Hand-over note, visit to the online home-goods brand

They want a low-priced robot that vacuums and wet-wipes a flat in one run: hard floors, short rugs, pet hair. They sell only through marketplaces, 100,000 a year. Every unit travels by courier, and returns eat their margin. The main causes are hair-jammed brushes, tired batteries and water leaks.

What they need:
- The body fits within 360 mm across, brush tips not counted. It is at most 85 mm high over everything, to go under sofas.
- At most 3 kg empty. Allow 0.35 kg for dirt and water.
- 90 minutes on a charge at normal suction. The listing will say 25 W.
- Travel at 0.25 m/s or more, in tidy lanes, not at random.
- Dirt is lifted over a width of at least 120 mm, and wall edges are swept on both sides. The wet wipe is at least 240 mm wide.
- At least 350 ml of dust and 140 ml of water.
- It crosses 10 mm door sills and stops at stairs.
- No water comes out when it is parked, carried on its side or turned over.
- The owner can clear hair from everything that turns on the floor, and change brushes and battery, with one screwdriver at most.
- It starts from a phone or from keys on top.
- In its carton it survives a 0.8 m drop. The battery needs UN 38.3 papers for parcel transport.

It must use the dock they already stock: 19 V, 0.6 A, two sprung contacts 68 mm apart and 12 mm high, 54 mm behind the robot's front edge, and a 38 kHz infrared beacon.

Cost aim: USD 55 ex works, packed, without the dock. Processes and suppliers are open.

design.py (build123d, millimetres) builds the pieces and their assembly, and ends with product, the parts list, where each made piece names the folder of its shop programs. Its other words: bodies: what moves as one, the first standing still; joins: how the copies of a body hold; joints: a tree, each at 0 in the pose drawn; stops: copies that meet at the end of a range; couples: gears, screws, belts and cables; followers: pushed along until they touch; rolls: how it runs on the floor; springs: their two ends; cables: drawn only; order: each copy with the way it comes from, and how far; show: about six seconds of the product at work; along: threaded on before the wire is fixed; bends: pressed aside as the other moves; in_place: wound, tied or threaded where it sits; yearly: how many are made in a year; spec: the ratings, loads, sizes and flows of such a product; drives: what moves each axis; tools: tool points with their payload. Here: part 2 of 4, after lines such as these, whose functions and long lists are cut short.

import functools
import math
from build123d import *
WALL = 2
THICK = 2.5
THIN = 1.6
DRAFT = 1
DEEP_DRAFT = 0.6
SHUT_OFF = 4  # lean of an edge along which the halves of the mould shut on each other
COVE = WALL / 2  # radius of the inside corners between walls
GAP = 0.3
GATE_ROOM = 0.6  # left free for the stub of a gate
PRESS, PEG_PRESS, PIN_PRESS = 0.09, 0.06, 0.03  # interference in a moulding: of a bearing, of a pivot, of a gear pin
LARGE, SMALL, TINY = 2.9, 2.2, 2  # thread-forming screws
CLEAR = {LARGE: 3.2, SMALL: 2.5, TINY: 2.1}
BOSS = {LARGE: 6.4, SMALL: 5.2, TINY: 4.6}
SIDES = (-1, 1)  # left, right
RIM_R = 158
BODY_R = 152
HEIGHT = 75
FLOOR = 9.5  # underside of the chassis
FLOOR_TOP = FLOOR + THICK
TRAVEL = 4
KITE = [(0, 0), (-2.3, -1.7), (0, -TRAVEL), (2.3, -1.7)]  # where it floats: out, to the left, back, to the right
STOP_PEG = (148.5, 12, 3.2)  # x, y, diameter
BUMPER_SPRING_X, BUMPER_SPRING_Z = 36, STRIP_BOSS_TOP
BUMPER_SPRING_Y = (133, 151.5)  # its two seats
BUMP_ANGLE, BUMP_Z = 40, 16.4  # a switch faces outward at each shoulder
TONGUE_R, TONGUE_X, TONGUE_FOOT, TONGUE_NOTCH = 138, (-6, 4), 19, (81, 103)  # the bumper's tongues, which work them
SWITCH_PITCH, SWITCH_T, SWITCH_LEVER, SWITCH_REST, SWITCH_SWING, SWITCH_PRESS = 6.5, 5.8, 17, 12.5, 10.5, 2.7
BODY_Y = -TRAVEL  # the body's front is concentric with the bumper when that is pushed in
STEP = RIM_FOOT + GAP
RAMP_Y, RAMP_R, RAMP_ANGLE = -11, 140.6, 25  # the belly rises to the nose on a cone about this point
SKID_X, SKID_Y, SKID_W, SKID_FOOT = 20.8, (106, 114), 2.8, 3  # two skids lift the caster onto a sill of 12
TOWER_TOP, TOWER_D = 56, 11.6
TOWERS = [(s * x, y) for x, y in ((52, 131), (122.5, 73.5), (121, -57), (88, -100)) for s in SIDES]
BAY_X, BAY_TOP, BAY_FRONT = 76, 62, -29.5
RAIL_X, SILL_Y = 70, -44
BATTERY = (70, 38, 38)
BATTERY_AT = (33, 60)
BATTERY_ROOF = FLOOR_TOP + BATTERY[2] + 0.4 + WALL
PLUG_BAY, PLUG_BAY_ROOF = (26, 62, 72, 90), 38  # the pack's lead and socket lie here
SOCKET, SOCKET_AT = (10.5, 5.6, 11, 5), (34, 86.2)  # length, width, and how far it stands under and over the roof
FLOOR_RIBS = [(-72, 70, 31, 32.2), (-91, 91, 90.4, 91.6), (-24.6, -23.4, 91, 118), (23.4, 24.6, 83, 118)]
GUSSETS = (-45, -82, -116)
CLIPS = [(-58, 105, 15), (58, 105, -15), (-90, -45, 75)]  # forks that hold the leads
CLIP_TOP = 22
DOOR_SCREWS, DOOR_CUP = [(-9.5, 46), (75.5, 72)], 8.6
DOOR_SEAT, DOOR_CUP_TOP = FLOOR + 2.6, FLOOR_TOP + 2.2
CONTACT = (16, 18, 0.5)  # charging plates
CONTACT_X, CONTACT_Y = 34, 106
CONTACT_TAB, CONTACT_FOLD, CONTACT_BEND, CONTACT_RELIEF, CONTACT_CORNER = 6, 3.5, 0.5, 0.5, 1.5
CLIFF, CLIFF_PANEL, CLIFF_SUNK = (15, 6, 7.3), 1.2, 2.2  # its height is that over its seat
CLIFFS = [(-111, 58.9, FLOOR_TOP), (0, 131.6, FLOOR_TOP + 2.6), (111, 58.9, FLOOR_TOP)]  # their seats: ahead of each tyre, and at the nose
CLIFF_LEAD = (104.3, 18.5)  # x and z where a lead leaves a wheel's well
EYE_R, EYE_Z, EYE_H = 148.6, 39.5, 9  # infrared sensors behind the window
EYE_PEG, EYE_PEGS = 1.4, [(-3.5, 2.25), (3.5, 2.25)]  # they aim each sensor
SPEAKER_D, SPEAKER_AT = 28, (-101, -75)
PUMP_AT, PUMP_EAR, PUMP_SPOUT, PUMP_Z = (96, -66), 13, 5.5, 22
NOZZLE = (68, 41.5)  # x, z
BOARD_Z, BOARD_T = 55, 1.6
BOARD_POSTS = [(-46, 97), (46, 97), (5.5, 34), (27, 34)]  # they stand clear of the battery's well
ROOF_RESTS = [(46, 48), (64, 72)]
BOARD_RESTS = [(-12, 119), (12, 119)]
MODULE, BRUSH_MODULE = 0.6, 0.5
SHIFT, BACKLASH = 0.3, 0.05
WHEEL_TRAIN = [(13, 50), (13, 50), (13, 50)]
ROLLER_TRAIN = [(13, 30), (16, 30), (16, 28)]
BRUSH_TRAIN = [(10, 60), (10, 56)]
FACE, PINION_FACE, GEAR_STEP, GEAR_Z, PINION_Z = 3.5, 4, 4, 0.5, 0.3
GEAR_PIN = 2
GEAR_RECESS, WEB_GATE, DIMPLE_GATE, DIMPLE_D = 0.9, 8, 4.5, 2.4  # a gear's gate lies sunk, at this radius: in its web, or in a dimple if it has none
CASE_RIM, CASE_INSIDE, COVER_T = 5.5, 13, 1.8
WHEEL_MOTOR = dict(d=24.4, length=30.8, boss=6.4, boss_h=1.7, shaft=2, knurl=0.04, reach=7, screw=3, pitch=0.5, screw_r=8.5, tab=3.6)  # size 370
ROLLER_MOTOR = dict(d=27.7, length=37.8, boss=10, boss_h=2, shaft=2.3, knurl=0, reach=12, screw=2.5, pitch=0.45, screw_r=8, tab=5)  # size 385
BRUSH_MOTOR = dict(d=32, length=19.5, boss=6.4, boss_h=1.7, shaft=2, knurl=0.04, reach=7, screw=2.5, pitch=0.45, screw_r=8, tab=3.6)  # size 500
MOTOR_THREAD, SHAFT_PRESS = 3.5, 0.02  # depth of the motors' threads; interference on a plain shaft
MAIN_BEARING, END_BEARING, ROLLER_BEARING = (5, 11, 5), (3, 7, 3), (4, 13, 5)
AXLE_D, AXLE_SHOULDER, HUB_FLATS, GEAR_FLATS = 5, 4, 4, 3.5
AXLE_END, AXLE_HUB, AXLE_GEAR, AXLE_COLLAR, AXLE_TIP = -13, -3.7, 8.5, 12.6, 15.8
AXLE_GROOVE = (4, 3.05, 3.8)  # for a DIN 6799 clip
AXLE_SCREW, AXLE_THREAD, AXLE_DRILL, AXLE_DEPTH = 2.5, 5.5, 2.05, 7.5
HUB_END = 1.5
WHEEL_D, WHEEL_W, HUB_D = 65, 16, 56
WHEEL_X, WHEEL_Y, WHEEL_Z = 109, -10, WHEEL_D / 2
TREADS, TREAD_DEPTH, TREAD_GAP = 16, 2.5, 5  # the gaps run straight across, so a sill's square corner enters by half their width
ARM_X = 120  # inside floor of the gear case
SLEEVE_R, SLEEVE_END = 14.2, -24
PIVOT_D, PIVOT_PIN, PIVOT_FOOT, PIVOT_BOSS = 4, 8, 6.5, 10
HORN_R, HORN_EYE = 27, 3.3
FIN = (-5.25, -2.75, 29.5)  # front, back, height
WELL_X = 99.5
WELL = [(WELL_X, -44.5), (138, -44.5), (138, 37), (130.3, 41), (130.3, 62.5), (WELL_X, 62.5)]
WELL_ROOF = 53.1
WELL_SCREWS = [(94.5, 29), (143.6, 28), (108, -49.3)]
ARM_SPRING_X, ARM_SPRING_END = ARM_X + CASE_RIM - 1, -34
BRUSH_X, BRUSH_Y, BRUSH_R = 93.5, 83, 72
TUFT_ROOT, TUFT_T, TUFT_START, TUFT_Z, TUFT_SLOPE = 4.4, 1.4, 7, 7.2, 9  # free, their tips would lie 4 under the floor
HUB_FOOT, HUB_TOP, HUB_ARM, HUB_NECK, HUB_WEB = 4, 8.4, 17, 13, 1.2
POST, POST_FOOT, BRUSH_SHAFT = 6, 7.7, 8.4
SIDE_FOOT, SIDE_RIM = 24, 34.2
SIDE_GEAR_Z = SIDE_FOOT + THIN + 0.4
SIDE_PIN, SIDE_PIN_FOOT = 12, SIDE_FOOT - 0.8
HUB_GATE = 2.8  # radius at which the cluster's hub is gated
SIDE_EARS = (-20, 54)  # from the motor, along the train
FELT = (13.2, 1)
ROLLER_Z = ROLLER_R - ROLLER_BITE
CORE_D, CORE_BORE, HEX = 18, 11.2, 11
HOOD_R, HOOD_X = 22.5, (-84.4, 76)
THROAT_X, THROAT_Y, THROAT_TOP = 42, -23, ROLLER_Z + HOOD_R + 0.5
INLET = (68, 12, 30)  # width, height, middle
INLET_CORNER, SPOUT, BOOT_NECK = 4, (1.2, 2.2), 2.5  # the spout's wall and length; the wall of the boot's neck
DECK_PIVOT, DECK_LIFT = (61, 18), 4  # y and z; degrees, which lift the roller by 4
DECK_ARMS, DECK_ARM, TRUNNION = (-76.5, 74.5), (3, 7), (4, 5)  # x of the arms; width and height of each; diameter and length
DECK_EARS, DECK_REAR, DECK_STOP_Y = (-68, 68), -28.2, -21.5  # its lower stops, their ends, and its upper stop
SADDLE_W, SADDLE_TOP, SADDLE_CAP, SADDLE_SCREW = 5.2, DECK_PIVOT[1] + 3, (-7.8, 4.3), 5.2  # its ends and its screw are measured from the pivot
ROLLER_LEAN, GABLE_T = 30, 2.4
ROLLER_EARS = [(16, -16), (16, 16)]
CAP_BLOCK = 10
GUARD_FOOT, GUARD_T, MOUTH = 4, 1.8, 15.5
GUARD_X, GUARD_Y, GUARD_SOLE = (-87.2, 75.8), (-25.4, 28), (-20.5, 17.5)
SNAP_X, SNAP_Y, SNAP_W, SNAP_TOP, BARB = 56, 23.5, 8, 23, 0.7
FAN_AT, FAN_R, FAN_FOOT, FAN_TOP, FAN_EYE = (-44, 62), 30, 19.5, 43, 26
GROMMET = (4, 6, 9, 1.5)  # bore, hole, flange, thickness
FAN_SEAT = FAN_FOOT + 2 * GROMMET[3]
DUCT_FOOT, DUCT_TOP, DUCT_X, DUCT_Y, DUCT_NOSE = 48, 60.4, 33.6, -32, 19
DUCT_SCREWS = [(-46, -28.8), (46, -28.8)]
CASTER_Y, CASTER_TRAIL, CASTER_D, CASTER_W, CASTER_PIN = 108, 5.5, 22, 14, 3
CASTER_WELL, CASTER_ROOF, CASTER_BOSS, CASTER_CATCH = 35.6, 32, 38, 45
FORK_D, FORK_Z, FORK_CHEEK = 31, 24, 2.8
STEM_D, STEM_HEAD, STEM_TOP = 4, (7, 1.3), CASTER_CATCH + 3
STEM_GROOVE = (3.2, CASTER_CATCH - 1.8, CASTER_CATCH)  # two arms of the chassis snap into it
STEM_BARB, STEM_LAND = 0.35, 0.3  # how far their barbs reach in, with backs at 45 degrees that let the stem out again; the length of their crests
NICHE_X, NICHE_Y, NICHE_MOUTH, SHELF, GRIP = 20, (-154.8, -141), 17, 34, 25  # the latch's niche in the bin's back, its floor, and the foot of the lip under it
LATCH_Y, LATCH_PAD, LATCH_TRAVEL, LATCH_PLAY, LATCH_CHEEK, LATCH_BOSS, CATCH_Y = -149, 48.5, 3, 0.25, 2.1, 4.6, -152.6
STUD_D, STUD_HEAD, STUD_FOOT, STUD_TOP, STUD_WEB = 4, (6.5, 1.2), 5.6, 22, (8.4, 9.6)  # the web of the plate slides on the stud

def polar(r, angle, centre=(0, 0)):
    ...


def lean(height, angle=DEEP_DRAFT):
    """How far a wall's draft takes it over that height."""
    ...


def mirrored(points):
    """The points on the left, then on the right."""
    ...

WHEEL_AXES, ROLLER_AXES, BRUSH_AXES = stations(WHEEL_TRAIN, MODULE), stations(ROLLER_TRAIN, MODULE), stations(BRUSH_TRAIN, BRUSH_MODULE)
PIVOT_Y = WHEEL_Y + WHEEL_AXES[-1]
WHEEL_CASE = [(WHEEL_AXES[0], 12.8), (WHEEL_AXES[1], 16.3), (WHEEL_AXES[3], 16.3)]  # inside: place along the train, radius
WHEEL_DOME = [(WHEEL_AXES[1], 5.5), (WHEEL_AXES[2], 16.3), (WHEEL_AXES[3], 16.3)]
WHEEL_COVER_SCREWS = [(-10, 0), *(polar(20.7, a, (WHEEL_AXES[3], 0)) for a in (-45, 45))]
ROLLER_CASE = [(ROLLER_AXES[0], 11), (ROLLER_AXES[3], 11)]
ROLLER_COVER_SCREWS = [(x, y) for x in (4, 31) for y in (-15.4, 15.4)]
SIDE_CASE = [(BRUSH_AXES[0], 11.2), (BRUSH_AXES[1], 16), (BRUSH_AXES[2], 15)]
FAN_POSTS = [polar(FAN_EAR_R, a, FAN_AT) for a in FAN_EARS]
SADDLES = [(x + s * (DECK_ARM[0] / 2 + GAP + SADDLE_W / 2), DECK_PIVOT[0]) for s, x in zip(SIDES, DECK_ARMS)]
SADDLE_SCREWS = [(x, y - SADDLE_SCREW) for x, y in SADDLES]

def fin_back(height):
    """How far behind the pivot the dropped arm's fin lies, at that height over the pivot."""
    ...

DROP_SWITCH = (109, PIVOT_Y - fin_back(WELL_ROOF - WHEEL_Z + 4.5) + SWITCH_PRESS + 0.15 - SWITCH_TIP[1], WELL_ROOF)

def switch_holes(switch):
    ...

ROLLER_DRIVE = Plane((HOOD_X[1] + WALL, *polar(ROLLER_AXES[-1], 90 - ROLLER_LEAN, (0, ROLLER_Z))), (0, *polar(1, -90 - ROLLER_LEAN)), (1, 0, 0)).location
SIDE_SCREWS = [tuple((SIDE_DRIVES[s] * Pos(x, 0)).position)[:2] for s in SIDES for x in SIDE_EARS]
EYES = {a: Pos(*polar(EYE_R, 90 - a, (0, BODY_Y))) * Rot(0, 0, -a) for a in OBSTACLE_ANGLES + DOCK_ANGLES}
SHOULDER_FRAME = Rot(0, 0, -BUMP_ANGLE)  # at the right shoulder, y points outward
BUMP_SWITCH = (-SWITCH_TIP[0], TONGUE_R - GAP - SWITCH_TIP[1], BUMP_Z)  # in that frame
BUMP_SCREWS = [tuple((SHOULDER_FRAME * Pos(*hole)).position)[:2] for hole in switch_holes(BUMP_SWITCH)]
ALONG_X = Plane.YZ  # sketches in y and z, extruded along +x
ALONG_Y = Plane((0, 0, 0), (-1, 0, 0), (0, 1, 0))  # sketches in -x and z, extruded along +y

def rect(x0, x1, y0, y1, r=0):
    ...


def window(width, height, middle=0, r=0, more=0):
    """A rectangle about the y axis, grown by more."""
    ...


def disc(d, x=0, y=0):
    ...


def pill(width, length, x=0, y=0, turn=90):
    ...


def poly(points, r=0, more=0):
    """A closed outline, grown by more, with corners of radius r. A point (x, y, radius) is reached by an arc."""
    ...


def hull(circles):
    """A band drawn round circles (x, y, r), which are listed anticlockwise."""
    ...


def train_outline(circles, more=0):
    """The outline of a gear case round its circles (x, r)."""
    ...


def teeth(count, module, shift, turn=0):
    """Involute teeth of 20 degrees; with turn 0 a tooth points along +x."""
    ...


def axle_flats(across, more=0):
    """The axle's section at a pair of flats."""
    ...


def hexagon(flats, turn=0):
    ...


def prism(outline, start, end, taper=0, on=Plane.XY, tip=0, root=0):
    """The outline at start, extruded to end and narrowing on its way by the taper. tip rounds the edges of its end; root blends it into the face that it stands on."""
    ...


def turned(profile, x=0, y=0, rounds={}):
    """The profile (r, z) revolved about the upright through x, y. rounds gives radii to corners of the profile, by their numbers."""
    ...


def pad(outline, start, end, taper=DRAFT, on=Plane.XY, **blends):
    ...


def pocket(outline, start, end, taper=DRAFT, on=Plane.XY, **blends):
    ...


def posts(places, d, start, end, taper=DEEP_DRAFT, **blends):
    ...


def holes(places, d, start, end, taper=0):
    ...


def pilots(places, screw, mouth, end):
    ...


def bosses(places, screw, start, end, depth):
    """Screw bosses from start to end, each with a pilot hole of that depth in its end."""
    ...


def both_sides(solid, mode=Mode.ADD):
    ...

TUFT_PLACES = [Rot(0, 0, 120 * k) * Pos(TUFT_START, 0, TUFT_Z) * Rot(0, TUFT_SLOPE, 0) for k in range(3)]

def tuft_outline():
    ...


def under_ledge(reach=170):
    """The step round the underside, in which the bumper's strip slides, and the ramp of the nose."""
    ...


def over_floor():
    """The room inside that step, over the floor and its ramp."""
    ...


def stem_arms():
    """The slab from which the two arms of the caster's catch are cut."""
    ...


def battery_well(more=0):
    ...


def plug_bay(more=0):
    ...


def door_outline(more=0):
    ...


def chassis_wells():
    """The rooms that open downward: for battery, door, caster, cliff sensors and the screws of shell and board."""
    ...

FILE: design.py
def make_chassis():
    inside, ledge = BODY_R - 2.2, STEP + WALL
    spring_seat, boot_neck = BUMPER_SPRING_Y[0], (INLET[0] / 2 + BOOT_NECK, INLET[2] - INLET[1] / 2 - BOOT_NECK)
    with BuildPart() as chassis:
        add(turned([(0, FLOOR), (BODY_R, FLOOR), (BODY_R, STEP), (BODY_R - 0.2, WHEEL_Z), (inside + 0.2, WHEEL_Z), (inside, ledge), (0, ledge)], y=BODY_Y, rounds={5: COVE}))
        add(over_floor(), mode=Mode.SUBTRACT)
        add(turned([(BODY_R - 1, STEP), (RIM_R - 2.3, STEP), (RIM_R - 2.3, ledge), (BODY_R - 1, ledge)])
            - prism(disc(2 * BODY_R - 2, 0, BODY_Y), 0, HEIGHT) & prism(rect(-170, 170, -170, -13), 0, HEIGHT))  # closes the gap to the rear rim

        # wheel wells with the saddles of the arms
        well = prism(poly(WELL, 1), WHEEL_Z, FLOOR, DEEP_DRAFT)
        both_sides(prism(poly(WELL, 3.2, 2.2), FLOOR_TOP, WHEEL_Z, DEEP_DRAFT, root=COVE) - well)
        both_sides(prism(rect(WELL[3][0] + 1, WELL[3][0] + 5.9, PIVOT_Y - 4.5, PIVOT_Y + 5), FLOOR_TOP, WHEEL_Z, DEEP_DRAFT))
        both_sides(well & prism(rect(0, 170, -170, PIVOT_Y), FLOOR, ledge + 1), Mode.SUBTRACT)
        (x0, y0), (x1, y1), (x2, y2) = WELL_SCREWS
        for web in (rect(x0, WELL_X - 1, y0 - 2.7, y0 + 2.7), rect(WELL[1][0] + 1, x1, y1 - 2.7, y1 + 2.7), rect(x2 - 2.7, x2 + 2.7, y2, WELL[0][1] - 1)):
            both_sides(prism(web, FLOOR_TOP, WHEEL_Z, DEEP_DRAFT))  # joins a boss to the well
        bosses(mirrored(WELL_SCREWS), LARGE, FLOOR_TOP, WHEEL_Z, 18)
        for saddle in arm_saddles():
            both_sides(saddle, Mode.SUBTRACT)
        both_sides(prism(rect(CLIFF_LEAD[0] - 1.3, CLIFF_LEAD[0] + 1.3, WELL[-1][1] - 1, WELL[-1][1] + 3), WHEEL_Z, CLIFF_LEAD[1] - 1.5, DEEP_DRAFT), Mode.SUBTRACT)  # way of a cliff sensor's lead

        # bay of the bin: side walls, front wall, rails and sill
        both_sides(prism(rect(BAY_X - 2, BAY_X + 2.8, -160, BAY_FRONT), FLOOR_TOP, BAY_TOP, DEEP_DRAFT, root=COVE) & prism(disc(2 * RIM_R - 5), FLOOR, BAY_TOP, DRAFT))
        pad(rect(-BAY_X - 1, BAY_X + 1, BAY_FRONT - 5, BAY_FRONT), FLOOR_TOP, NOZZLE[1] + 6, DEEP_DRAFT, root=COVE)
        pocket(rect(-BAY_X - 0.5, BAY_X + 0.5, -170, BAY_FRONT - 1.8, WALL), BAY_TOP, FLOOR_TOP, DEEP_DRAFT, tip=COVE)
        pocket(poly([(-boot_neck[0], boot_neck[1]), boot_neck, (boot_neck[0] + 0.5, BAY_TOP), (-boot_neck[0] - 0.5, BAY_TOP)], INLET_CORNER + BOOT_NECK),
               BAY_FRONT - 2.6, BAY_FRONT + 0.3, 0, ALONG_Y)  # slot of the boot
        bosses(DUCT_SCREWS, SMALL, FLOOR_TOP, DUCT_FOOT, 14)
        pocket(rect(-RAIL_X, RAIL_X, -170, SILL_Y, 4), FLOOR, FLOOR_TOP, 0)
        pocket(pill(5, 14, -NOZZLE[0], NOZZLE[1] + 4.5), BAY_FRONT - 2.6, BAY_FRONT + 0.3, 0, ALONG_Y)  # slot of the air nozzle

        # opening for the roller's deck, with ways for its gear case and for the roller's end cap; and the saddles of its arms
        for opening in (rect(GUARD_X[0] - 0.7, HOOD_X[1] + 0.7, GUARD_Y[0] - 0.6, GUARD_Y[1] + 0.8, 1), rect(0, 93.5, -13, 13.5), rect(-94.5, 0, -6, 6)):
            pocket(opening, FLOOR, FLOOR_TOP, 0)
        for x, y in SADDLES:
            pad(rect(x - SADDLE_W / 2, x + SADDLE_W / 2, y + SADDLE_CAP[0], y + SADDLE_CAP[1], 1), FLOOR_TOP, SADDLE_TOP, DEEP_DRAFT)
            pocket(pill(TRUNNION[0] + 0.2, 12, y, DECK_PIVOT[1] + 6 - TRUNNION[0] / 2 - 0.1), x - SADDLE_W / 2, x + SADDLE_W / 2, 0, ALONG_X)
        pilots(SADDLE_SCREWS, SMALL, SADDLE_TOP, SADDLE_TOP - 6.8)

        # ribs of the floor and of the bay, and forks for the leads
        add([prism(rect(*rib), FLOOR_TOP, FLOOR_TOP + 5, DEEP_DRAFT) for rib in FLOOR_RIBS])
        gusset = prism(poly([(BAY_X + 1.5, FLOOR_TOP), (BAY_X + 8, FLOOR_TOP), (BAY_X + 3.5, 36), (BAY_X + 1.5, 36)]), -1, 1, 0, Plane.XZ) & prism(rect(0, 99, -0.8, 0.8), FLOOR_TOP, 40, DEEP_DRAFT)
        add([Pos(0, y) * Rot(0, 0, turn) * gusset for y in GUSSETS for turn in (0, 180)])
        with Locations(*(Pos(x, y) * Rot(0, 0, turn) * Pos(0, s * 1.6) for x, y, turn in CLIPS for s in SIDES)):
            pad(window(4, 1.4), FLOOR_TOP, CLIP_TOP, DEEP_DRAFT)

        # battery well, caster well, screw towers and the posts of the main board
        pad(door_outline(WALL + 0.2), FLOOR_TOP, FLOOR_TOP + WALL, 0)
        pad(battery_well(WALL), FLOOR_TOP + WALL, BATTERY_ROOF, DEEP_DRAFT, tip=WALL, root=COVE)
        pad(plug_bay(WALL), FLOOR_TOP + WALL, PLUG_BAY_ROOF, DEEP_DRAFT, root=COVE)
        posts(DOOR_SCREWS, DOOR_CUP + 4, FLOOR_TOP, DOOR_CUP_TOP + WALL)
        for (x, y), inward in zip(DOOR_SCREWS, (1.5, -1.5)):
            pad(pill(BOSS[LARGE], BOSS[LARGE] + 3, x + inward, y, 0), FLOOR_TOP, DOOR_CUP_TOP + 10, DEEP_DRAFT)
        pad(disc(CASTER_WELL + 2 * WALL, 0, CASTER_Y), FLOOR_TOP, CASTER_ROOF + WALL, root=COVE)
        posts([(0, CASTER_Y)], STEM_D + 4.4, CASTER_ROOF + WALL, CASTER_BOSS, root=COVE)
        add(prism(disc(STEM_D + 2.7, 0, CASTER_Y), CASTER_BOSS, CASTER_CATCH, DEEP_DRAFT) & stem_arms())  # two arms hold the caster's stem
        with Locations(CLIFFS[1][:2]):
            pad(window(CLIFF[0] + 6, CLIFF[1] + 3.6), FLOOR_TOP, CLIFFS[1][2], 0)
        posts(TOWERS[:4], TOWER_D, FLOOR_TOP, TOWER_TOP)
        posts(TOWERS[4:], TOWER_D, FLOOR_TOP, TOWER_TOP, root=COVE)
        posts(BOARD_POSTS, BOSS[LARGE] + 0.4, FLOOR_TOP, BOARD_Z, root=COVE)
        for (x, y), wall, roof in zip(BOARD_POSTS[1:], (PLUG_BAY[3], *[BATTERY_AT[1] - BATTERY[1] / 2] * 2), (PLUG_BAY_ROOF, BATTERY_ROOF, BATTERY_ROOF)):
            pad(rect(x - 2.9, x + 2.9, y, wall), FLOOR_TOP, roof, DEEP_DRAFT)  # ties a post to the well beside it
        posts(ROOF_RESTS, 3.4, BATTERY_ROOF, BOARD_Z)
        posts(BOARD_RESTS, 3.4, CASTER_ROOF + WALL, BOARD_Z)
        add(chassis_wells(), mode=Mode.SUBTRACT)
        with Locations((0, CASTER_Y, CASTER_CATCH)):
            Cone(STEM_D / 2 - STEM_BARB, STEM_D / 2, STEM_BARB, align=(Align.CENTER, Align.CENTER, Align.MAX), mode=Mode.SUBTRACT)  # backs of the caster's barbs
        holes(TOWERS, CLEAR[LARGE], TOWER_TOP, TOWER_TOP - WALL)
        pilots(BOARD_POSTS, SMALL, BOARD_Z, BOARD_Z - 10)
        pilots(DOOR_SCREWS, LARGE, DOOR_CUP_TOP, DOOR_CUP_TOP + 8.5)
        with Locations(SOCKET_AT):
            pocket(window(*SOCKET[:2], more=0.15), PLUG_BAY_ROOF, PLUG_BAY_ROOF - WALL, 0)

        # seats of side drives, fan, pump and speaker
        posts(mirrored([(BRUSH_X, BRUSH_Y)]), FELT[0] + 4.6, FLOOR_TOP, FLOOR_TOP + 3, 0)
        holes(mirrored([(BRUSH_X, BRUSH_Y)]), FELT[0] + 1.4, FLOOR_TOP + 3, FLOOR, DRAFT)
        bosses(SIDE_SCREWS, LARGE, FLOOR_TOP, SIDE_FOOT, 11)
        posts(FAN_POSTS, 6.4, FLOOR_TOP, FAN_FOOT - GROMMET[3])
        posts(FAN_POSTS, GROMMET[0], FAN_FOOT - GROMMET[3], FAN_SEAT)
        pilots(FAN_POSTS, SMALL, FAN_SEAT, FLOOR_TOP + 1)
        bosses([(PUMP_AT[0] + s * PUMP_EAR, PUMP_AT[1]) for s in SIDES], SMALL, FLOOR_TOP, PUMP_Z - 1, 8)
        posts([SPEAKER_AT], SPEAKER_D + 3.2, FLOOR_TOP, FLOOR_TOP + 3, 0)
        holes([SPEAKER_AT], SPEAKER_D + 0.4, FLOOR_TOP + 3, FLOOR_TOP + 1)
        holes([SPEAKER_AT], SPEAKER_D - 4, FLOOR_TOP + 1, FLOOR_TOP)
        holes([SPEAKER_AT, *(polar(r, a, SPEAKER_AT) for r, step in ((4.8, 60), (9.4, 30)) for a in range(0, 360, step))], 2.8, FLOOR, FLOOR_TOP)

        # the front arc: cliff sensors, charging plates, bumper springs and switches, infrared sensors
        with Locations(*CLIFFS):
            pocket(window(*CLIFF[:2], more=0.15), -CLIFF_PANEL, 0.5, 0)
        with Locations(*mirrored([(CONTACT_X, CONTACT_Y + s * (CONTACT[1] - CONTACT[2]) / 2) for s in SIDES])):
            pocket(window(CONTACT_TAB + 0.4, 1.5), FLOOR, FLOOR_TOP, 0)
        with Locations(*mirrored([(BUMPER_SPRING_X, spring_seat)])):
            pad(rect(-4.7, 4.7, -1.8, 0), FLOOR_TOP, BUMPER_SPRING_Z + 4, DEEP_DRAFT)
            pad(rect(-0.8, 0.8, -1, 5), FLOOR_TOP, BUMPER_SPRING_Z - BUMPER_SPRING["outer"] / 2 - 0.1, DEEP_DRAFT)
            for s in SIDES:
                pad(rect(s * 3.2, s * 4.7, -1, 5), FLOOR_TOP, BUMPER_SPRING_Z + 4, DEEP_DRAFT)
        both_sides(SHOULDER_FRAME * prism(pill(BOSS[TINY], SWITCH_PITCH + BOSS[TINY], *BUMP_SWITCH[:2], 0), FLOOR_TOP, BUMP_Z, DEEP_DRAFT))
        pilots(mirrored(BUMP_SCREWS), TINY, BUMP_Z, BUMP_Z - 5.2)
        wall = prism(disc(2 * BODY_R + 2, 0, BODY_Y), ledge, WHEEL_Z) - prism(disc(2 * (inside - COVE - 0.5), 0, BODY_Y), ledge, WHEEL_Z)
        for notch in (rect(BUMPER_SPRING_X - 5.7, BUMPER_SPRING_X + 5.7, 0, 170), rect(*TONGUE_NOTCH, 0, 170), rect(0, 170, STOP_PEG[1] - TRAVEL - 3, STOP_PEG[1] + 3)):
            both_sides(prism(notch, WHEEL_Z, ledge, DRAFT) & wall, Mode.SUBTRACT)  # notches for spring, tongue and peg
        bosses([tuple(eye.position)[:2] for eye in EYES.values()], SMALL, ledge, EYE_Z, 10)
        with Locations(*EYES.values()):
            pad(rect(-4.6, 4.6, 1.45, 3.05), WHEEL_Z, EYE_Z, DEEP_DRAFT)
            posts(EYE_PEGS, EYE_PEG, EYE_Z, EYE_Z + 1.4, 0)
        both_sides(prism(rect(STOP_PEG[0], BODY_R + 2.4, STOP_PEG[1] - TRAVEL - 3, STOP_PEG[1] + 3, 1), STEP, ledge))
        with Locations(*mirrored([STOP_PEG[:2]])):
            pocket(poly(KITE, STOP_PEG[2] / 2, STOP_PEG[2] / 2 + 0.02), STEP, ledge, 0)  # the springs centre the bumper's pegs in the front corners of these windows
        add(under_ledge(), mode=Mode.SUBTRACT)
        run = (FLOOR - SKID_FOOT) / math.tan(math.radians(RAMP_ANGLE))
        both_sides(prism(poly([(SKID_Y[0] - run, FLOOR), (SKID_Y[0], SKID_FOOT), (SKID_Y[1], SKID_FOOT), (SKID_Y[1] + run, FLOOR)]), 0, 30, 0, ALONG_X)
                   & prism(rect(SKID_X - SKID_W / 2, SKID_X + SKID_W / 2, 0, 170), FLOOR, 0, DEEP_DRAFT))
    return chassis.part


def make_battery_door():
    with BuildPart() as door:
        pad(door_outline(), FLOOR, FLOOR_TOP, 0)
        pocket(rect(BATTERY_AT[0] - 26, BATTERY_AT[0] + 26, BATTERY_AT[1] - 14, BATTERY_AT[1] + 14, 2), FLOOR, FLOOR + 0.3, 0)  # seat of the rating label
        posts(DOOR_SCREWS, DOOR_CUP, FLOOR_TOP, DOOR_CUP_TOP, 0)
        holes(DOOR_SCREWS, 6.2, FLOOR, DOOR_SEAT)  # the heads lie sunk
        holes(DOOR_SCREWS, CLEAR[LARGE], DOOR_SEAT, DOOR_CUP_TOP)
    return door.part


def charging_plate(folded):
    """Its top lies on z = 0. Two tabs pass through the floor and are then folded over it."""
    width, length, t = CONTACT
    r, half = CONTACT_BEND, length / 2
    with BuildPart() as plate:
        with BuildSketch(ALONG_X) as section:
            with BuildLine():
                middle, top = half - t / 2, THICK + t / 2
                if folded:
                    FilletPolyline((middle - CONTACT_FOLD, top), (middle, top), (middle, -t / 2), (-middle, -t / 2), (-middle, top), (CONTACT_FOLD - middle, top), radius=r + t / 2)
                else:
                    tip = top + CONTACT_FOLD - (2 - math.pi / 2) * (r + t / 2)
                    FilletPolyline((middle, tip), (middle, -t / 2), (-middle, -t / 2), (-middle, tip), radius=r + t / 2)
            trace(line_width=t)
        extrude(section.sketch, CONTACT_TAB / 2, both=True)
        pad(window(width, 2 * (half - t - r - CONTACT_RELIEF), 0, CONTACT_CORNER), -t, 0, 0)
    return plate.part


def make_charging_plate():
    return charging_plate(True)


def make_air_nozzle():
    """Along z, from the face that meets the tank's valve to the barb of the hose."""
    with BuildPart() as nozzle:
        add(turned([(0.7, 0), (4.2, 0), (4.2, 1.05), (2.5, 1.05), (2.5, 3.1), (4.2, 3.1), (4.2, 4.3), (1.7, 4.3), (1.7, 8), (2, 8), (1.6, 11), (0.85, 11)]))
    return nozzle.part


# Caster

def make_caster_fork():
    cheek, foot = CASTER_W / 2 + 0.4, CASTER_D / 2 - 3.5
    with BuildPart() as fork:
        pad(disc(FORK_D), FORK_Z, FORK_Z + WALL, 0)
        pad(disc(STEM_D + 4.6), FORK_Z + WALL, CASTER_ROOF)
        shape = prism(hull([(-CASTER_TRAIL, CASTER_D / 2, CASTER_D / 2 - foot), (9, FORK_Z, 1), (-9.5, FORK_Z, 1)]), -15, 15, 0, ALONG_X)
        both_sides(shape & prism(rect(cheek, cheek + FORK_CHEEK, -12, 12), FORK_Z + 1, 0, DEEP_DRAFT))
        pocket(disc(CASTER_PIN - PEG_PRESS, -CASTER_TRAIL, CASTER_D / 2), -15, 15, 0, ALONG_X)
        holes([(0, 0)], STEM_D + 0.2, FORK_Z, CASTER_ROOF)
    return fork.part


def make_caster_roller():
    r, half = CASTER_D / 2, CASTER_W / 2
    with BuildPart() as roller:
        add(turned([(1.6, -half), (3.3, -half), (3.4, -0.9), (r - 2.7, -0.9), (r - 2.6, -half + 0.5), (r - 1.2, -half + 0.5), (r, 0, -18), (r - 1.2, half - 0.5, -18),
                    (r - 2.6, half - 0.5), (r - 2.7, 0.9), (3.4, 0.9), (3.3, half), (1.6, half)]))
    return roller.part


def pin_profile(d, head, seat, tip, groove=None):
    """A headed pin with its head's bearing face at the height seat, and a rolled groove (diameter, from, to)."""
    r, way, (across, thick) = d / 2, math.copysign(1, tip - seat), head
    neck, *ends = groove or (d,)
    rolled = [(x, z) for z, radii in zip(sorted(ends, reverse=way < 0), ((r, neck / 2), (neck / 2, r))) for x in radii]
    back = seat - way * thick
    return [(0, back), (across / 2 - 0.3, back), (across / 2, back + way * 0.3), (across / 2, seat), (r, seat), *rolled, (r, tip - way * 0.3), (r - 0.3, tip), (0, tip)]


STEM = (STEM_D, STEM_HEAD, FORK_Z - 0.2, STEM_TOP)
STUD = (STUD_D, STUD_HEAD, STUD_TOP - STUD_HEAD[1], STUD_FOOT)


def make_caster_stem():
    with BuildPart() as stem:
        add(turned(pin_profile(*STEM, STEM_GROOVE)))
    return stem.part


# Gears, shared by the three kinds of drive

def pinion_bore(motor):
    return motor["shaft"] - (0 if motor["knurl"] else SHAFT_PRESS)


def pinion(train, module, motor):
    with BuildPart() as gear:
        pad(teeth(train[0][0], module, SHIFT), 0, PINION_FACE, 0)
        holes([(0, 0)], pinion_bore(motor), 0, PINION_FACE)
    return gear.part


def make_wheel_pinion():
    return pinion(WHEEL_TRAIN, MODULE, WHEEL_MOTOR)


def make_roller_pinion():
    return pinion(ROLLER_TRAIN, MODULE, ROLLER_MOTOR)


def make_brush_pinion():
    return pinion(BRUSH_TRAIN, BRUSH_MODULE, BRUSH_MOTOR)


def gear_wheel(count, module, face, hub):
    """A wheel with a gap toward -x, and a recess in each side that leaves an even web; a small one has only a dimple for its gate."""
    rim = module * (count / 2 - 1.25 - SHIFT) - 1.7
    pad(teeth(count, module, -SHIFT, 180 / count), 0, face, 0)
    if rim > hub + 1.5:
        for side, inward in ((0, 1), (face, -1)):
            add(turned([(hub, side), (rim, side), (rim - 0.2, side + inward * GEAR_RECESS), (hub + 0.2, side + inward * GEAR_RECESS)]), mode=Mode.SUBTRACT)
    else:
        holes([(DIMPLE_GATE, 0)], DIMPLE_D, 0, GEAR_RECESS, 10)


def cluster(train, module):
    """The first wheel of a train, with the second pinion on it."""
    with BuildPart() as gear:
        gear_wheel(train[0][1], module, FACE, module * (train[1][0] / 2 + 2))
        pad(teeth(train[1][0], module, SHIFT), FACE, 2 * GEAR_STEP, 0)
        holes([(0, 0)], GEAR_PIN + 0.15, 0, 2 * GEAR_STEP)
    return gear.part


def make_wheel_cluster():
    return cluster(WHEEL_TRAIN, MODULE)


def make_roller_cluster():
    return cluster(ROLLER_TRAIN, MODULE)


def make_brush_cluster():
    return cluster(BRUSH_TRAIN, BRUSH_MODULE)


def output_gear(train):
    with BuildPart() as gear:
        gear_wheel(train[-1][1], MODULE, PINION_FACE, AXLE_D)
        pocket(axle_flats(GEAR_FLATS), 0, PINION_FACE, 0)
    return gear.part


def make_wheel_gear():
    return output_gear(WHEEL_TRAIN)


def make_roller_gear():
    return output_gear(ROLLER_TRAIN)


def axle_profile():
    r, journal, (neck, low, high) = AXLE_D / 2, END_BEARING[0] / 2, AXLE_GROOVE
    return [(0, AXLE_END), (r - 0.3, AXLE_END), (r, AXLE_END + 0.3), (r, low), (neck / 2, low), (neck / 2, high), (r, high), (r, AXLE_COLLAR - 0.3), (r - 0.3, AXLE_COLLAR),
            (AXLE_SHOULDER / 2, AXLE_COLLAR), (AXLE_SHOULDER / 2 - 0.1, CASE_INSIDE), (journal, CASE_INSIDE), (journal, AXLE_TIP - 0.3), (journal - 0.3, AXLE_TIP), (0, AXLE_TIP)]


def make_axle():
    point = AXLE_DRILL / 2 / math.tan(math.radians(59))
    with BuildPart() as axle:
        add(turned(axle_profile()))
        for across, start, end in ((HUB_FLATS, AXLE_END, AXLE_HUB), (GEAR_FLATS, AXLE_GEAR, CASE_INSIDE)):
            both_sides(prism(rect(across / 2, AXLE_D, -AXLE_D, AXLE_D), start, end), Mode.SUBTRACT)
        add(turned([(0, AXLE_END), (AXLE_SCREW / 2, AXLE_END), (AXLE_SCREW / 2, AXLE_END + AXLE_THREAD), (AXLE_DRILL / 2, AXLE_END + AXLE_THREAD),
                    (AXLE_DRILL / 2, AXLE_END + AXLE_DEPTH), (0, AXLE_END + AXLE_DEPTH + point)]), mode=Mode.SUBTRACT)
    return axle.part


def axle_socket():
    """The keyed socket of a hub on the axle, and the hole of its screw."""
    pocket(axle_flats(HUB_FLATS, 0.1), AXLE_HUB - 0.1, AXLE_END, DEEP_DRAFT)
    holes([(0, 0)], AXLE_SCREW + 0.3, AXLE_END, AXLE_END - HUB_END)


def motor_screws(motor):
    return [(0, s * motor["screw_r"]) for s in SIDES]


def motor_seat(motor, start, end):
    holes([(0, 0)], motor["boss"] + 0.1, start, end)
    holes(motor_screws(motor), motor["screw"] + 0.3, start, end)


def case_ear(x, y, out):
    """A screw's ear, which runs into the wall with its full width."""
    inward = math.degrees(math.atan2(-y, min(x, out) - x))
    return pill(BOSS[SMALL], 1.6 * BOSS[SMALL], *polar(0.3 * BOSS[SMALL], inward, (x, y)), inward)


def gear_case(circles, axes, motor, ears, cove=0):
    """The tray on the motor's side: its inside floor is z = 0."""
    out = axes[-1]
    pad(train_outline(circles, WALL), CASE_RIM, -WALL)
    for ear in ears:
        pad(case_ear(*ear, out), CASE_RIM, -WALL, DEEP_DRAFT)
    pad(train_outline(circles, 0.9), CASE_RIM, CASE_RIM + 0.6, 0)  # tongue of the lapped joint
    pocket(train_outline(circles), CASE_RIM + 0.6, 0, tip=cove)
    posts([(out, 0)], MAIN_BEARING[1] + 3.2, 0, MAIN_BEARING[2] - WALL, root=cove)
    posts([(out, 0)], MAIN_BEARING[1] + 3.2, -WALL, -WALL - 1.2)
    holes([(out, 0)], MAIN_BEARING[1] - PRESS, MAIN_BEARING[2] - WALL, -WALL)
    holes([(out, 0)], MAIN_BEARING[1] + 0.4, MAIN_BEARING[2] - WALL, 0.7, 5)  # lead-in of the seat
    holes([(out, 0)], MAIN_BEARING[1] - 2.4, -WALL, -WALL - 1.2)
    for n in (0, 1):
        posts([(axes[n + 1], 0)], 5, 0, GEAR_Z - 0.1 + n * GEAR_STEP)
        holes([(axes[n + 1], 0)], GEAR_PIN - PIN_PRESS, CASE_RIM, n - 1)
    motor_seat(motor, 0, -WALL)


def gear_cover(circles, dome, axes, ears):
    out, top, cove = axes[-1], CASE_INSIDE + COVER_T, COVER_T / 2
    pad(train_outline(circles, WALL), CASE_RIM, CASE_RIM + COVER_T, 0)
    for ear in ears:
        pad(case_ear(*ear, out), CASE_RIM, CASE_RIM + COVER_T, 0)
    add(prism(train_outline(dome, COVER_T), CASE_RIM + COVER_T, top, DRAFT, tip=COVER_T + cove, root=cove) & prism(train_outline(circles, WALL), CASE_RIM, top))
    posts([(out, 0)], END_BEARING[1] + 3.2, top, CASE_INSIDE + END_BEARING[2] + 1.4, root=cove)
    pocket(train_outline(dome), CASE_RIM, CASE_INSIDE, tip=cove)
    pocket((train_outline(circles, 1.05) - train_outline(circles, -0.15)).face(), CASE_RIM, CASE_RIM + 0.7, 0)  # takes the case's tongue
    holes([(out, 0)], END_BEARING[1], CASE_INSIDE, CASE_INSIDE + END_BEARING[2])
    holes([(out, 0)], END_BEARING[1] - 2, CASE_INSIDE, CASE_INSIDE + END_BEARING[2] + 0.4)
    for n in (0, 1):
        posts([(axes[n + 1], 0)], 5, CASE_INSIDE, GEAR_Z + 0.2 + (n + 2) * GEAR_STEP)
        holes([(axes[n + 1], 0)], GEAR_PIN + 0.05, CASE_RIM, CASE_INSIDE + n + 0.1)
    holes(ears, CLEAR[SMALL], CASE_RIM, CASE_RIM + COVER_T)


# Wheel arms

@functools.cache
def make_left_gear_case():
    front, back, tip = FIN
    with BuildPart() as case:
        pad(hull([(0, HORN_R, HORN_EYE), (-2, 12, 3), (5, 12, 3)]), CASE_RIM, CASE_RIM - WALL, 0)  # horn of the spring
        pad(rect(front, back, 12, tip), CASE_RIM, WELL_X + GAP - ARM_X, DEEP_DRAFT)  # fin: lower stop, and cam of the drop switch
        add(prism(disc(2 * SLEEVE_R), -WALL, SLEEVE_END, DEEP_DRAFT, root=COVE) & prism(train_outline(WHEEL_CASE, WALL), CASE_RIM, SLEEVE_END, DRAFT))  # motor sleeve, the arm's inner journal
        with Locations(Rot(0, 0, 0), Rot(0, 0, -90)):
            pad(rect(12, SLEEVE_R + 2, -1, 1), CASE_RIM, WELL_X + GAP - ARM_X, DEEP_DRAFT)  # thrust ribs
        pocket(disc(WHEEL_MOTOR["d"] + 0.7), SLEEVE_END, -WALL, DEEP_DRAFT, tip=COVER_T / 2)
        gear_case(WHEEL_CASE, WHEEL_AXES, WHEEL_MOTOR, WHEEL_COVER_SCREWS[1:], COVE)
        posts(WHEEL_COVER_SCREWS[:1], BOSS[SMALL] + 0.6, 0, CASE_RIM)
        pilots(WHEEL_COVER_SCREWS, SMALL, CASE_RIM, -0.5)
        holes([(0, HORN_R)], 2.4, CASE_RIM, CASE_RIM - WALL)
    return case.part


def make_right_gear_case():
    with BuildPart() as case:
        add(make_left_gear_case())
        mirror(about=Plane.XZ, mode=Mode.REPLACE)
    return case.part


def make_wheel_gear_cover():
    with BuildPart() as cover:
        gear_cover(WHEEL_CASE, WHEEL_DOME, WHEEL_AXES, WHEEL_COVER_SCREWS)
        posts([(0, 0)], PIVOT_D + 4.4, CASE_RIM, PIVOT_BOSS)
        with PolarLocations(0, 4, 45):
            pad(rect(3, 13.5, -0.7, 0.7), CASE_RIM + COVER_T, PIVOT_BOSS - 0.5, 0)  # ribs of the pivot's boss
        holes([(0, 0)], PIVOT_D - PEG_PRESS, PIVOT_FOOT, PIVOT_BOSS)
    return cover.part


def make_wheel_hub():
    """About the axle, in the frame of the gear case."""
    near, far = WHEEL_X + WHEEL_W / 2 - ARM_X, WHEEL_X - WHEEL_W / 2 - ARM_X
    r, web = HUB_D / 2, AXLE_END - HUB_END
    with BuildPart() as hub:
        add(turned([(0, web), (r - 2.2, web), (r - 2.1, far), (r + 1.4, far), (r + 1.4, far + 1.2), (r, far + 1.2), (r - 0.2, near), (r - 2, near), (r - 2.2, web + WALL),
                    (5, web + WALL), (4.8, AXLE_HUB - 0.1), (0, AXLE_HUB - 0.1)], rounds=dict.fromkeys((1, 8, 9), COVE)))
        with PolarLocations(0, 6):
            pad(rect(4, r - 1.5, -0.7, 0.7), web + WALL, AXLE_HUB - 1.5, DEEP_DRAFT)  # spokes
            pad(rect(r - 1, r + 1, -1, 1), far + 1.2, near - 4, DEEP_DRAFT)  # keys of the tyre
        axle_socket()
    return hub.part


def make_tyre():
    near, far = WHEEL_X + WHEEL_W / 2 - ARM_X, WHEEL_X - WHEEL_W / 2 - ARM_X
    r, outer, middle = HUB_D / 2, WHEEL_D / 2, WHEEL_X - ARM_X
    groove = rect(outer - TREAD_DEPTH, outer + 1, -TREAD_GAP / 2, TREAD_GAP / 2)
    with BuildPart() as tyre:
        add(turned([(r + 1.4, far), (outer - 0.9, far), (outer - 0.1, far + 0.8), (outer, middle), (outer - 0.1, near - 0.8), (outer - 0.9, near), (r - 0.2, near), (r, far + 1.2), (r + 1.4, far + 1.2)]))
        for side in (far, near):
            with PolarLocations(0, TREADS, 180 / TREADS):  # it is drawn standing on a lug
                pocket(groove, side, middle)
        with PolarLocations(0, 6):
            pocket(rect(r - 1, r + 1, -1, 1), far + 1.2, near - 4, DEEP_DRAFT)  # the keys of the hub, over which it is moulded
    return tyre.part


def arm_saddles(reach=2.6):
    """The two seats of the right arm, half in the chassis and half in the wheel housing."""
    return [prism(disc(2 * SLEEVE_R + 0.1, PIVOT_Y, WHEEL_Z), WELL_X - reach, WELL_X + 0.4, 0, ALONG_X), prism(disc(PIVOT_D + 0.2, PIVOT_Y, WHEEL_Z), WELL[3][0] - 1, ARM_X + PIVOT_FOOT + PIVOT_PIN + GAP, 0, ALONG_X)]


def wheel_housing_body(more):
    """The inside of the right wheel housing, or with more its outside."""
    cove, roof = COVER_T / 2, WELL_ROOF - COVER_T + more
    with BuildPart() as body:
        add(prism(disc(WHEEL_D + 3 + 2 * more, WHEEL_Y, WHEEL_Z), 90, 130, 0, ALONG_X) & prism(rect(90, WHEEL_X + WHEEL_W / 2 + 0.9 + more, -60, 60), WHEEL_Z, HEIGHT, DEEP_DRAFT))
        pad(rect(90, 150, -60, 80), WHEEL_Z, roof, 0)
        add(prism(poly(WELL, 1.5 + more, more), WHEEL_Z, HEIGHT, DEEP_DRAFT), mode=Mode.INTERSECT)
        fillet(body.edges().filter_by(lambda edge: edge.bounding_box().min.Z > roof - GAP), cove)
    return body.part


@functools.cache
def make_right_wheel_housing():
    spring, ceiling = WHEEL_Z + HORN_R, WELL_ROOF - COVER_T
    with BuildPart() as housing:
        add(wheel_housing_body(COVER_T))
        pad(rect(WELL[3][0] + 1, WELL[3][0] + 5.8, PIVOT_Y - 4.5, PIVOT_Y + 5), WHEEL_Z, WHEEL_Z + 4, DEEP_DRAFT)
        for ear, (dx, dy) in zip(WELL_SCREWS, ((3, -3), (-3, 0), (0, 3))):
            pad(hull([(*ear, 3.1), (ear[0] + dx, ear[1] + dy, 3.1)]), WHEEL_Z, WHEEL_Z + WALL, 0)
        add([wheel_housing_body(0), *arm_saddles()], mode=Mode.SUBTRACT)
        holes(WELL_SCREWS, CLEAR[LARGE], WHEEL_Z, WHEEL_Z + WALL)
        pad(rect(ARM_X + 1, ARM_X + CASE_RIM + 3, WHEEL_Y - 3, WHEEL_Y + 3), ceiling, WHEEL_Z + WHEEL_CASE[-1][1] + WALL, 0)  # upper stop of the arm
        pocket(rect(WELL_X - 0.1, ARM_X + CASE_RIM + 1, PIVOT_Y - fin_back(WELL_ROOF - WHEEL_Z), PIVOT_Y - FIN[0] + 0.6), WELL_ROOF, ceiling - COVE, 0)  # its rear edge is the lower stop
        pocket(rect(ARM_X + CASE_RIM - WALL - 0.6, ARM_X + CASE_RIM + 1, PIVOT_Y - 16.5, PIVOT_Y), WELL_ROOF, ceiling, 0)
        pad(rect(ARM_SPRING_X - 1.3, ARM_SPRING_X + 1.3, ARM_SPRING_END - 8, ARM_SPRING_END), WELL_ROOF, spring + 3.5, DEEP_DRAFT)  # post of the spring
        pocket(pill(1.8, 8, ARM_SPRING_END - 3.3, spring + 3), ARM_SPRING_X - 2, ARM_SPRING_X + 2, 0, ALONG_X)
        posts(switch_holes(DROP_SWITCH), BOSS[TINY], ceiling, WELL_ROOF - 6.4)
        pilots(switch_holes(DROP_SWITCH), TINY, WELL_ROOF, WELL_ROOF - 5.2)
    return housing.part


def make_left_wheel_housing():
    with BuildPart() as housing:
        add(make_right_wheel_housing())
        mirror(about=Plane.YZ, mode=Mode.REPLACE)
    return housing.part


def coil(outer, wire, length):
    """The room of a coil spring as fitted; its turns and hooks are not drawn"""
    with BuildPart() as spring:
        pad(disc(outer), 0, length, 0)
        holes([(0, 0)], outer - 2 * wire, 0, length)
    return spring.part


ARM_SPRING = dict(outer=6.4, wire=0.7, length=PIVOT_Y - HORN_EYE - ARM_SPRING_END)
BUMPER_SPRING = dict(outer=5.8, wire=0.45, length=BUMPER_SPRING_Y[1] - BUMPER_SPRING_Y[0])

LATCH_SPRING = dict(outer=7.4, wire=0.6, length=LATCH_PAD - WALL - SHELF)
MOP_SPRING = dict(outer=5.5, wire=0.35, length=STUD[2] - STUD_WEB[1])


def make_arm_spring():
    return coil(**ARM_SPRING)


def make_bumper_spring():
    return coil(**BUMPER_SPRING)


def make_latch_spring():
    return coil(**LATCH_SPRING)


def make_mop_spring():
    return coil(**MOP_SPRING)


# Side brushes but for their tufts

def side_ears():
    """A band from one ear of the side gear case to the other."""
    return pill(7, SIDE_EARS[1] - SIDE_EARS[0] + 7, sum(SIDE_EARS) / 2, 0, 0)


def make_side_gear_case():
    floor, (_, middle, out) = SIDE_FOOT + THIN, BRUSH_AXES
    with BuildPart() as case:
        pad(train_outline(SIDE_CASE, THIN), SIDE_RIM, SIDE_FOOT, tip=THIN)
        posts([(x, 0) for x in SIDE_EARS], 7, SIDE_RIM, SIDE_FOOT)
        pad(rect(SIDE_EARS[0], SIDE_EARS[1], -1, 1), SIDE_RIM, SIDE_FOOT, DEEP_DRAFT)  # webs to the ears
        pocket(train_outline(SIDE_CASE), SIDE_RIM, floor, tip=THIN / 2)
        posts([(out, 0)], BRUSH_SHAFT + 4, SIDE_FOOT, HUB_NECK + FELT[1], root=THIN / 2)  # plain bearing of the output
        posts([(out, 0)], BRUSH_SHAFT + 4, floor, SIDE_GEAR_Z)
        holes([(out, 0)], BRUSH_SHAFT + 0.35, SIDE_GEAR_Z, HUB_NECK + FELT[1], DEEP_DRAFT)
        posts([(middle, 0)], 4, floor, SIDE_GEAR_Z - 0.2)
        posts([(middle, 0)], 5, SIDE_FOOT, SIDE_PIN_FOOT - 1.2)
        holes([(middle, 0)], GEAR_PIN - PIN_PRESS, SIDE_RIM, SIDE_PIN_FOOT)
        holes([(x, 0) for x in SIDE_EARS], CLEAR[LARGE] + 0.2, SIDE_RIM, SIDE_FOOT, DEEP_DRAFT)
    return case.part


def make_side_gear_lid():
    top, (_, middle, out) = SIDE_RIM + WALL, BRUSH_AXES
    with BuildPart() as lid:
        pad(train_outline(SIDE_CASE, THIN), SIDE_RIM, top, 0)
        pad(side_ears(), SIDE_RIM, top, 0)
        add((prism(train_outline(SIDE_CASE, -0.15), SIDE_RIM, SIDE_RIM - 1) - prism(train_outline(SIDE_CASE, -1.2), SIDE_RIM, SIDE_RIM - 1))
            - prism(disc(2 * SIDE_CASE[1][1] + 4, middle), 0, HEIGHT) - prism(rect(-4, 4, -20, 20), 0, HEIGHT))  # lips that locate it
        posts([(out + 5, 0)], 3, SIDE_RIM, SIDE_GEAR_Z + FACE + 0.3)  # keeps the output gear down
        holes([(middle, 0)], GEAR_PIN + 0.05, SIDE_RIM, SIDE_PIN_FOOT + SIDE_PIN + 0.1)
        pocket((disc(2 * HUB_GATE + 2, middle) - disc(2 * HUB_GATE - 2, middle)).face(), SIDE_RIM, SIDE_RIM + GATE_ROOM, 0)  # the cluster's gate runs here
        motor_seat(BRUSH_MOTOR, SIDE_RIM, top)
        holes([(x, 0) for x in SIDE_EARS], CLEAR[LARGE], SIDE_RIM, top)
    return lid.part


def brush_post(more=0):
    return window(POST, POST, 0, 0.8, more)


def make_brush_gear():
    """Output gear, shaft and square post in one; the gear's underside is z = 0. The brush seats on the shoulder, clear of the post's end."""
    shoulder, foot = HUB_NECK - SIDE_GEAR_Z, POST_FOOT + GATE_ROOM - SIDE_GEAR_Z
    with BuildPart() as gear:
        gear_wheel(BRUSH_TRAIN[-1][1], BRUSH_MODULE, FACE, 7)
        posts([(0, 0)], BRUSH_SHAFT + 0.15, 0, shoulder)
        pad(brush_post(), shoulder, foot, DEEP_DRAFT)
        holes([(0, 0)], 5, FACE, shoulder + 4.5, DEEP_DRAFT)
        pilots([(0, 0)], LARGE, foot, shoulder + 3.3)
    return gear.part


def make_brush_hub():
    with BuildPart() as hub:
        add(turned([(0, HUB_FOOT), (8.8, HUB_FOOT), (9, HUB_FOOT + 2), (8.8, HUB_TOP), (5.8, HUB_TOP), (5.7, HUB_NECK), (0, HUB_NECK)]))
        with PolarLocations(0, 3):
            for face in (HUB_FOOT, HUB_TOP):
                pad(rect(5.5, HUB_ARM, -3.9, 3.9, 1), HUB_FOOT + 2, face, 3)
        pocket(brush_post(0.1), HUB_NECK, POST_FOOT, DEEP_DRAFT)
        holes([(0, 0)], 6.2, HUB_FOOT, POST_FOOT - HUB_WEB)
        holes([(0, 0)], CLEAR[LARGE], HUB_FOOT, POST_FOOT)
        with Locations(*TUFT_PLACES):
            pocket(tuft_outline(), -TUFT_T / 2, TUFT_T / 2, 0)  # the tufts are moulded in
    return hub.part


def make_felt_washer():
    with BuildPart() as washer:
        pad(disc(FELT[0]), 0, FELT[1], 0)
        holes([(0, 0)], BRUSH_SHAFT, 0, FELT[1])
    return washer.part


# The roller's deck, which floats on two trailing arms

def make_roller_gear_case():
    with BuildPart() as case:
        for x, y in ROLLER_EARS:
            pad(pill(BOSS[LARGE], 10, x, y - math.copysign(1.8, y)), CASE_RIM, -WALL, DEEP_DRAFT)
        gear_case(ROLLER_CASE, ROLLER_AXES, ROLLER_MOTOR, ROLLER_COVER_SCREWS)
        pilots(ROLLER_COVER_SCREWS, SMALL, CASE_RIM, -0.5)
        pilots(ROLLER_EARS, LARGE, -WALL, CASE_RIM)
    return case.part


def make_roller_gear_cover():
    with BuildPart() as cover:
        gear_cover(ROLLER_CASE, ROLLER_CASE, ROLLER_AXES, ROLLER_COVER_SCREWS)
    return cover.part


def make_roller_coupling():
    with BuildPart() as coupling:
        pad(hexagon(HEX), AXLE_HUB - 0.1, AXLE_END - HUB_END, DEEP_DRAFT)
        chamfer(coupling.edges().group_by(Axis.Z)[0], 0.8)
        axle_socket()
    return coupling.part


def hood_arch(r, x0, x1):
    """A half round over the roller on leaning skirts, between two drafted ends."""
    section = poly([(r + 0.2, FLOOR), (r, ROLLER_Z), (0, ROLLER_Z + r, -r), (-r, ROLLER_Z, -r), (-r - 0.2, FLOOR)])
    return prism(section, -100, 100, 0, ALONG_X) & prism(rect(x0, x1, -40, 40), FLOOR, HEIGHT, DEEP_DRAFT)


@functools.cache
def hood_room():
    half, top = CAP_BLOCK / 2 + 0.15, ROLLER_Z + CAP_BLOCK / 2 + 0.1
    foot = half + lean(top - FLOOR, SHUT_OFF)
    with BuildPart() as room:
        add(hood_arch(HOOD_R - WALL, HOOD_X[0] + WALL, HOOD_X[1] - WALL))
        fillet(room.edges().filter_by(lambda edge: edge.bounding_box().size.Z > WALL), COVE)
        pad(rect(WALL - THROAT_X, THROAT_X - WALL, THROAT_Y + WALL, -6, WALL), FLOOR, THROAT_TOP - WALL, DEEP_DRAFT, tip=COVE)
        pad(rect(-half, half, FLOOR, top), HOOD_X[0] - 1, HOOD_X[0] + 4, 0, ALONG_X)  # slot of the end cap
        pad(poly([(-foot, FLOOR), (foot, FLOOR), (half, top), (-half, top)]), HOOD_X[0] - 1, HOOD_X[0] + 0.4, 0, ALONG_X)  # its outer edges lean
    return room.part


def roller_ears():
    """Where the screws of the roller's gear case pass the housing's gable, in y and z."""
    return [tuple((ROLLER_DRIVE * Pos(*ear)).position)[1:] for ear in ROLLER_EARS]


def gable_holes():
    return [prism(disc(d, *at), HOOD_X[1] - 4, HOOD_X[1] + 1, 0, ALONG_X) for d, at in [(MAIN_BEARING[1] + 3.5, (0, ROLLER_Z)), *((CLEAR[LARGE], ear) for ear in roller_ears())]]


def deck_arms():
    """In plan: each arm, and its trunnion."""
    y, half = DECK_PIVOT[0], DECK_ARM[0] / 2
    return [(rect(x - half, x + half, HOOD_R - 1.5, y + 3.5), rect(x, x + s * (half + TRUNNION[1]), y - TRUNNION[0] / 2, y + TRUNNION[0] / 2)) for s, x in zip(SIDES, DECK_ARMS)]


def across_hood(x0, x1):
    """A drafted slab across the hood, blended into it. Throat and gable are cut from it."""
    with BuildPart() as slab:
        add(hood_arch(HOOD_R, -100, 100))
        pad(rect(x0, x1, -40, 40), FLOOR, HEIGHT, DEEP_DRAFT)
        fillet(slab.edges(Select.NEW).filter_by(lambda edge: edge.bounding_box().size.Z > WALL), COVE)
    return slab.part


def make_roller_housing():
    upper, lower = roller_ears()
    motor, (pivot_y, pivot_z) = tuple(ROLLER_DRIVE.position)[1:], DECK_PIVOT
    arm_foot, lift = pivot_z - DECK_ARM[1] / 2, math.radians(DECK_LIFT)
    stop = pivot_z + (DUCT_FOOT - pivot_z - (pivot_y - DECK_STOP_Y) * math.sin(lift)) / math.cos(lift)
    with BuildPart() as housing:
        add(hood_arch(HOOD_R, HOOD_X[0], HOOD_X[1] + 1) & prism(rect(-100, HOOD_X[1], -40, 40), 0, HEIGHT))
        add(across_hood(-THROAT_X, THROAT_X) & prism(rect(-THROAT_X - WALL, THROAT_X + WALL, THROAT_Y, 2), FLOOR, THROAT_TOP, DEEP_DRAFT))
        pad(window(*INLET, INLET_CORNER, SPOUT[0]), THROAT_Y + 1, THROAT_Y - SPOUT[1], 0, ALONG_Y)  # spout of the boot
        gable = poly([(-12, arm_foot), (lower[0] + 3.8, arm_foot), (lower[0] + 3.4, lower[1] + 3.4), (upper[0] + 3, upper[1] + 3.6), (upper[0] - 3.6, upper[1] + 3.6), (-12, 36)])
        add(prism(gable, HOOD_X[1] - GABLE_T - WALL, HOOD_X[1], 0, ALONG_X) & across_hood(HOOD_X[1] - GABLE_T, 90)
            - prism(disc(ROLLER_MOTOR["d"] + 0.8, *motor), 0, 100, 0, ALONG_X))
        for s, x, (arm, _) in zip(SIDES, DECK_ARMS, deck_arms()):
            pad(arm, arm_foot, arm_foot + DECK_ARM[1], DEEP_DRAFT)
            pad(disc(TRUNNION[0], *DECK_PIVOT), x, x + s * (DECK_ARM[0] / 2 + TRUNNION[1]), 0, ALONG_X)
        for x in DECK_EARS:
            pad(rect(x - 3, x + 3, DECK_REAR, 1.5 - HOOD_R), FLOOR_TOP, FLOOR_TOP + 3, 0)  # lower stop, on the chassis
        pad(rect(-20, 20, DECK_STOP_Y, DECK_STOP_Y + THIN), THROAT_TOP, stop, 0)  # upper stop, under the duct
        with Locations(*SNAPS):
            pad(rect(-SNAP_W / 2, SNAP_W / 2, HOOD_R - 1, SNAP_Y + 0.05), FLOOR, SNAP_TOP, DEEP_DRAFT)  # ledges for the guard's barbs
        add([hood_room(), *gable_holes()], mode=Mode.SUBTRACT)
        pocket(window(*INLET, INLET_CORNER), THROAT_Y - SPOUT[1], THROAT_Y + 3, 0, ALONG_Y)
    return housing.part


def make_deck_cap():
    """It closes a saddle; its underside is z = 0, and its tongue lies over the trunnion."""
    with BuildPart() as cap:
        pad(rect(-SADDLE_W / 2, SADDLE_W / 2, *SADDLE_CAP, 1), 0, WALL, 0)
        pad(window(SADDLE_W - 0.4, TRUNNION[0]), 0, DECK_PIVOT[1] + TRUNNION[0] / 2 + 0.1 - SADDLE_TOP, 0)
        holes([(0, -SADDLE_SCREW)], CLEAR[SMALL], 0, WALL)
    return cap.part


SNAPS = [Pos(x, 0) * Rot(0, 0, turn) for turn in (0, 180) for x in (-SNAP_X, SNAP_X)]  # the two in front, then the two behind


def snap_sides():
    """An arm of the guard tapers, and the window under its barb with it."""
    half, back = SNAP_W / 2 + 0.7, SNAP_Y - BARB - 0.1 - lean(SNAP_TOP + BARB - GUARD_FOOT, SHUT_OFF)
    return prism(rect(-half, half, back, 40), GUARD_FOOT, 30, SHUT_OFF)


def barb_windows():
    """The room under each barb, which opens through the sole."""
    face, back, under = SNAP_Y + 0.15, SNAP_Y - 2 * BARB, lean(SNAP_TOP - GUARD_FOOT)
    return [place * (prism(poly([(back - WALL, GUARD_FOOT), (face + under, GUARD_FOOT), (face, SNAP_TOP - slope / 4), (back, SNAP_TOP + 2 * slope)]), -SNAP_W, SNAP_W, 0, ALONG_X) & snap_sides())
            for place, slope in zip(SNAPS, (BARB, BARB, 0, 0))]
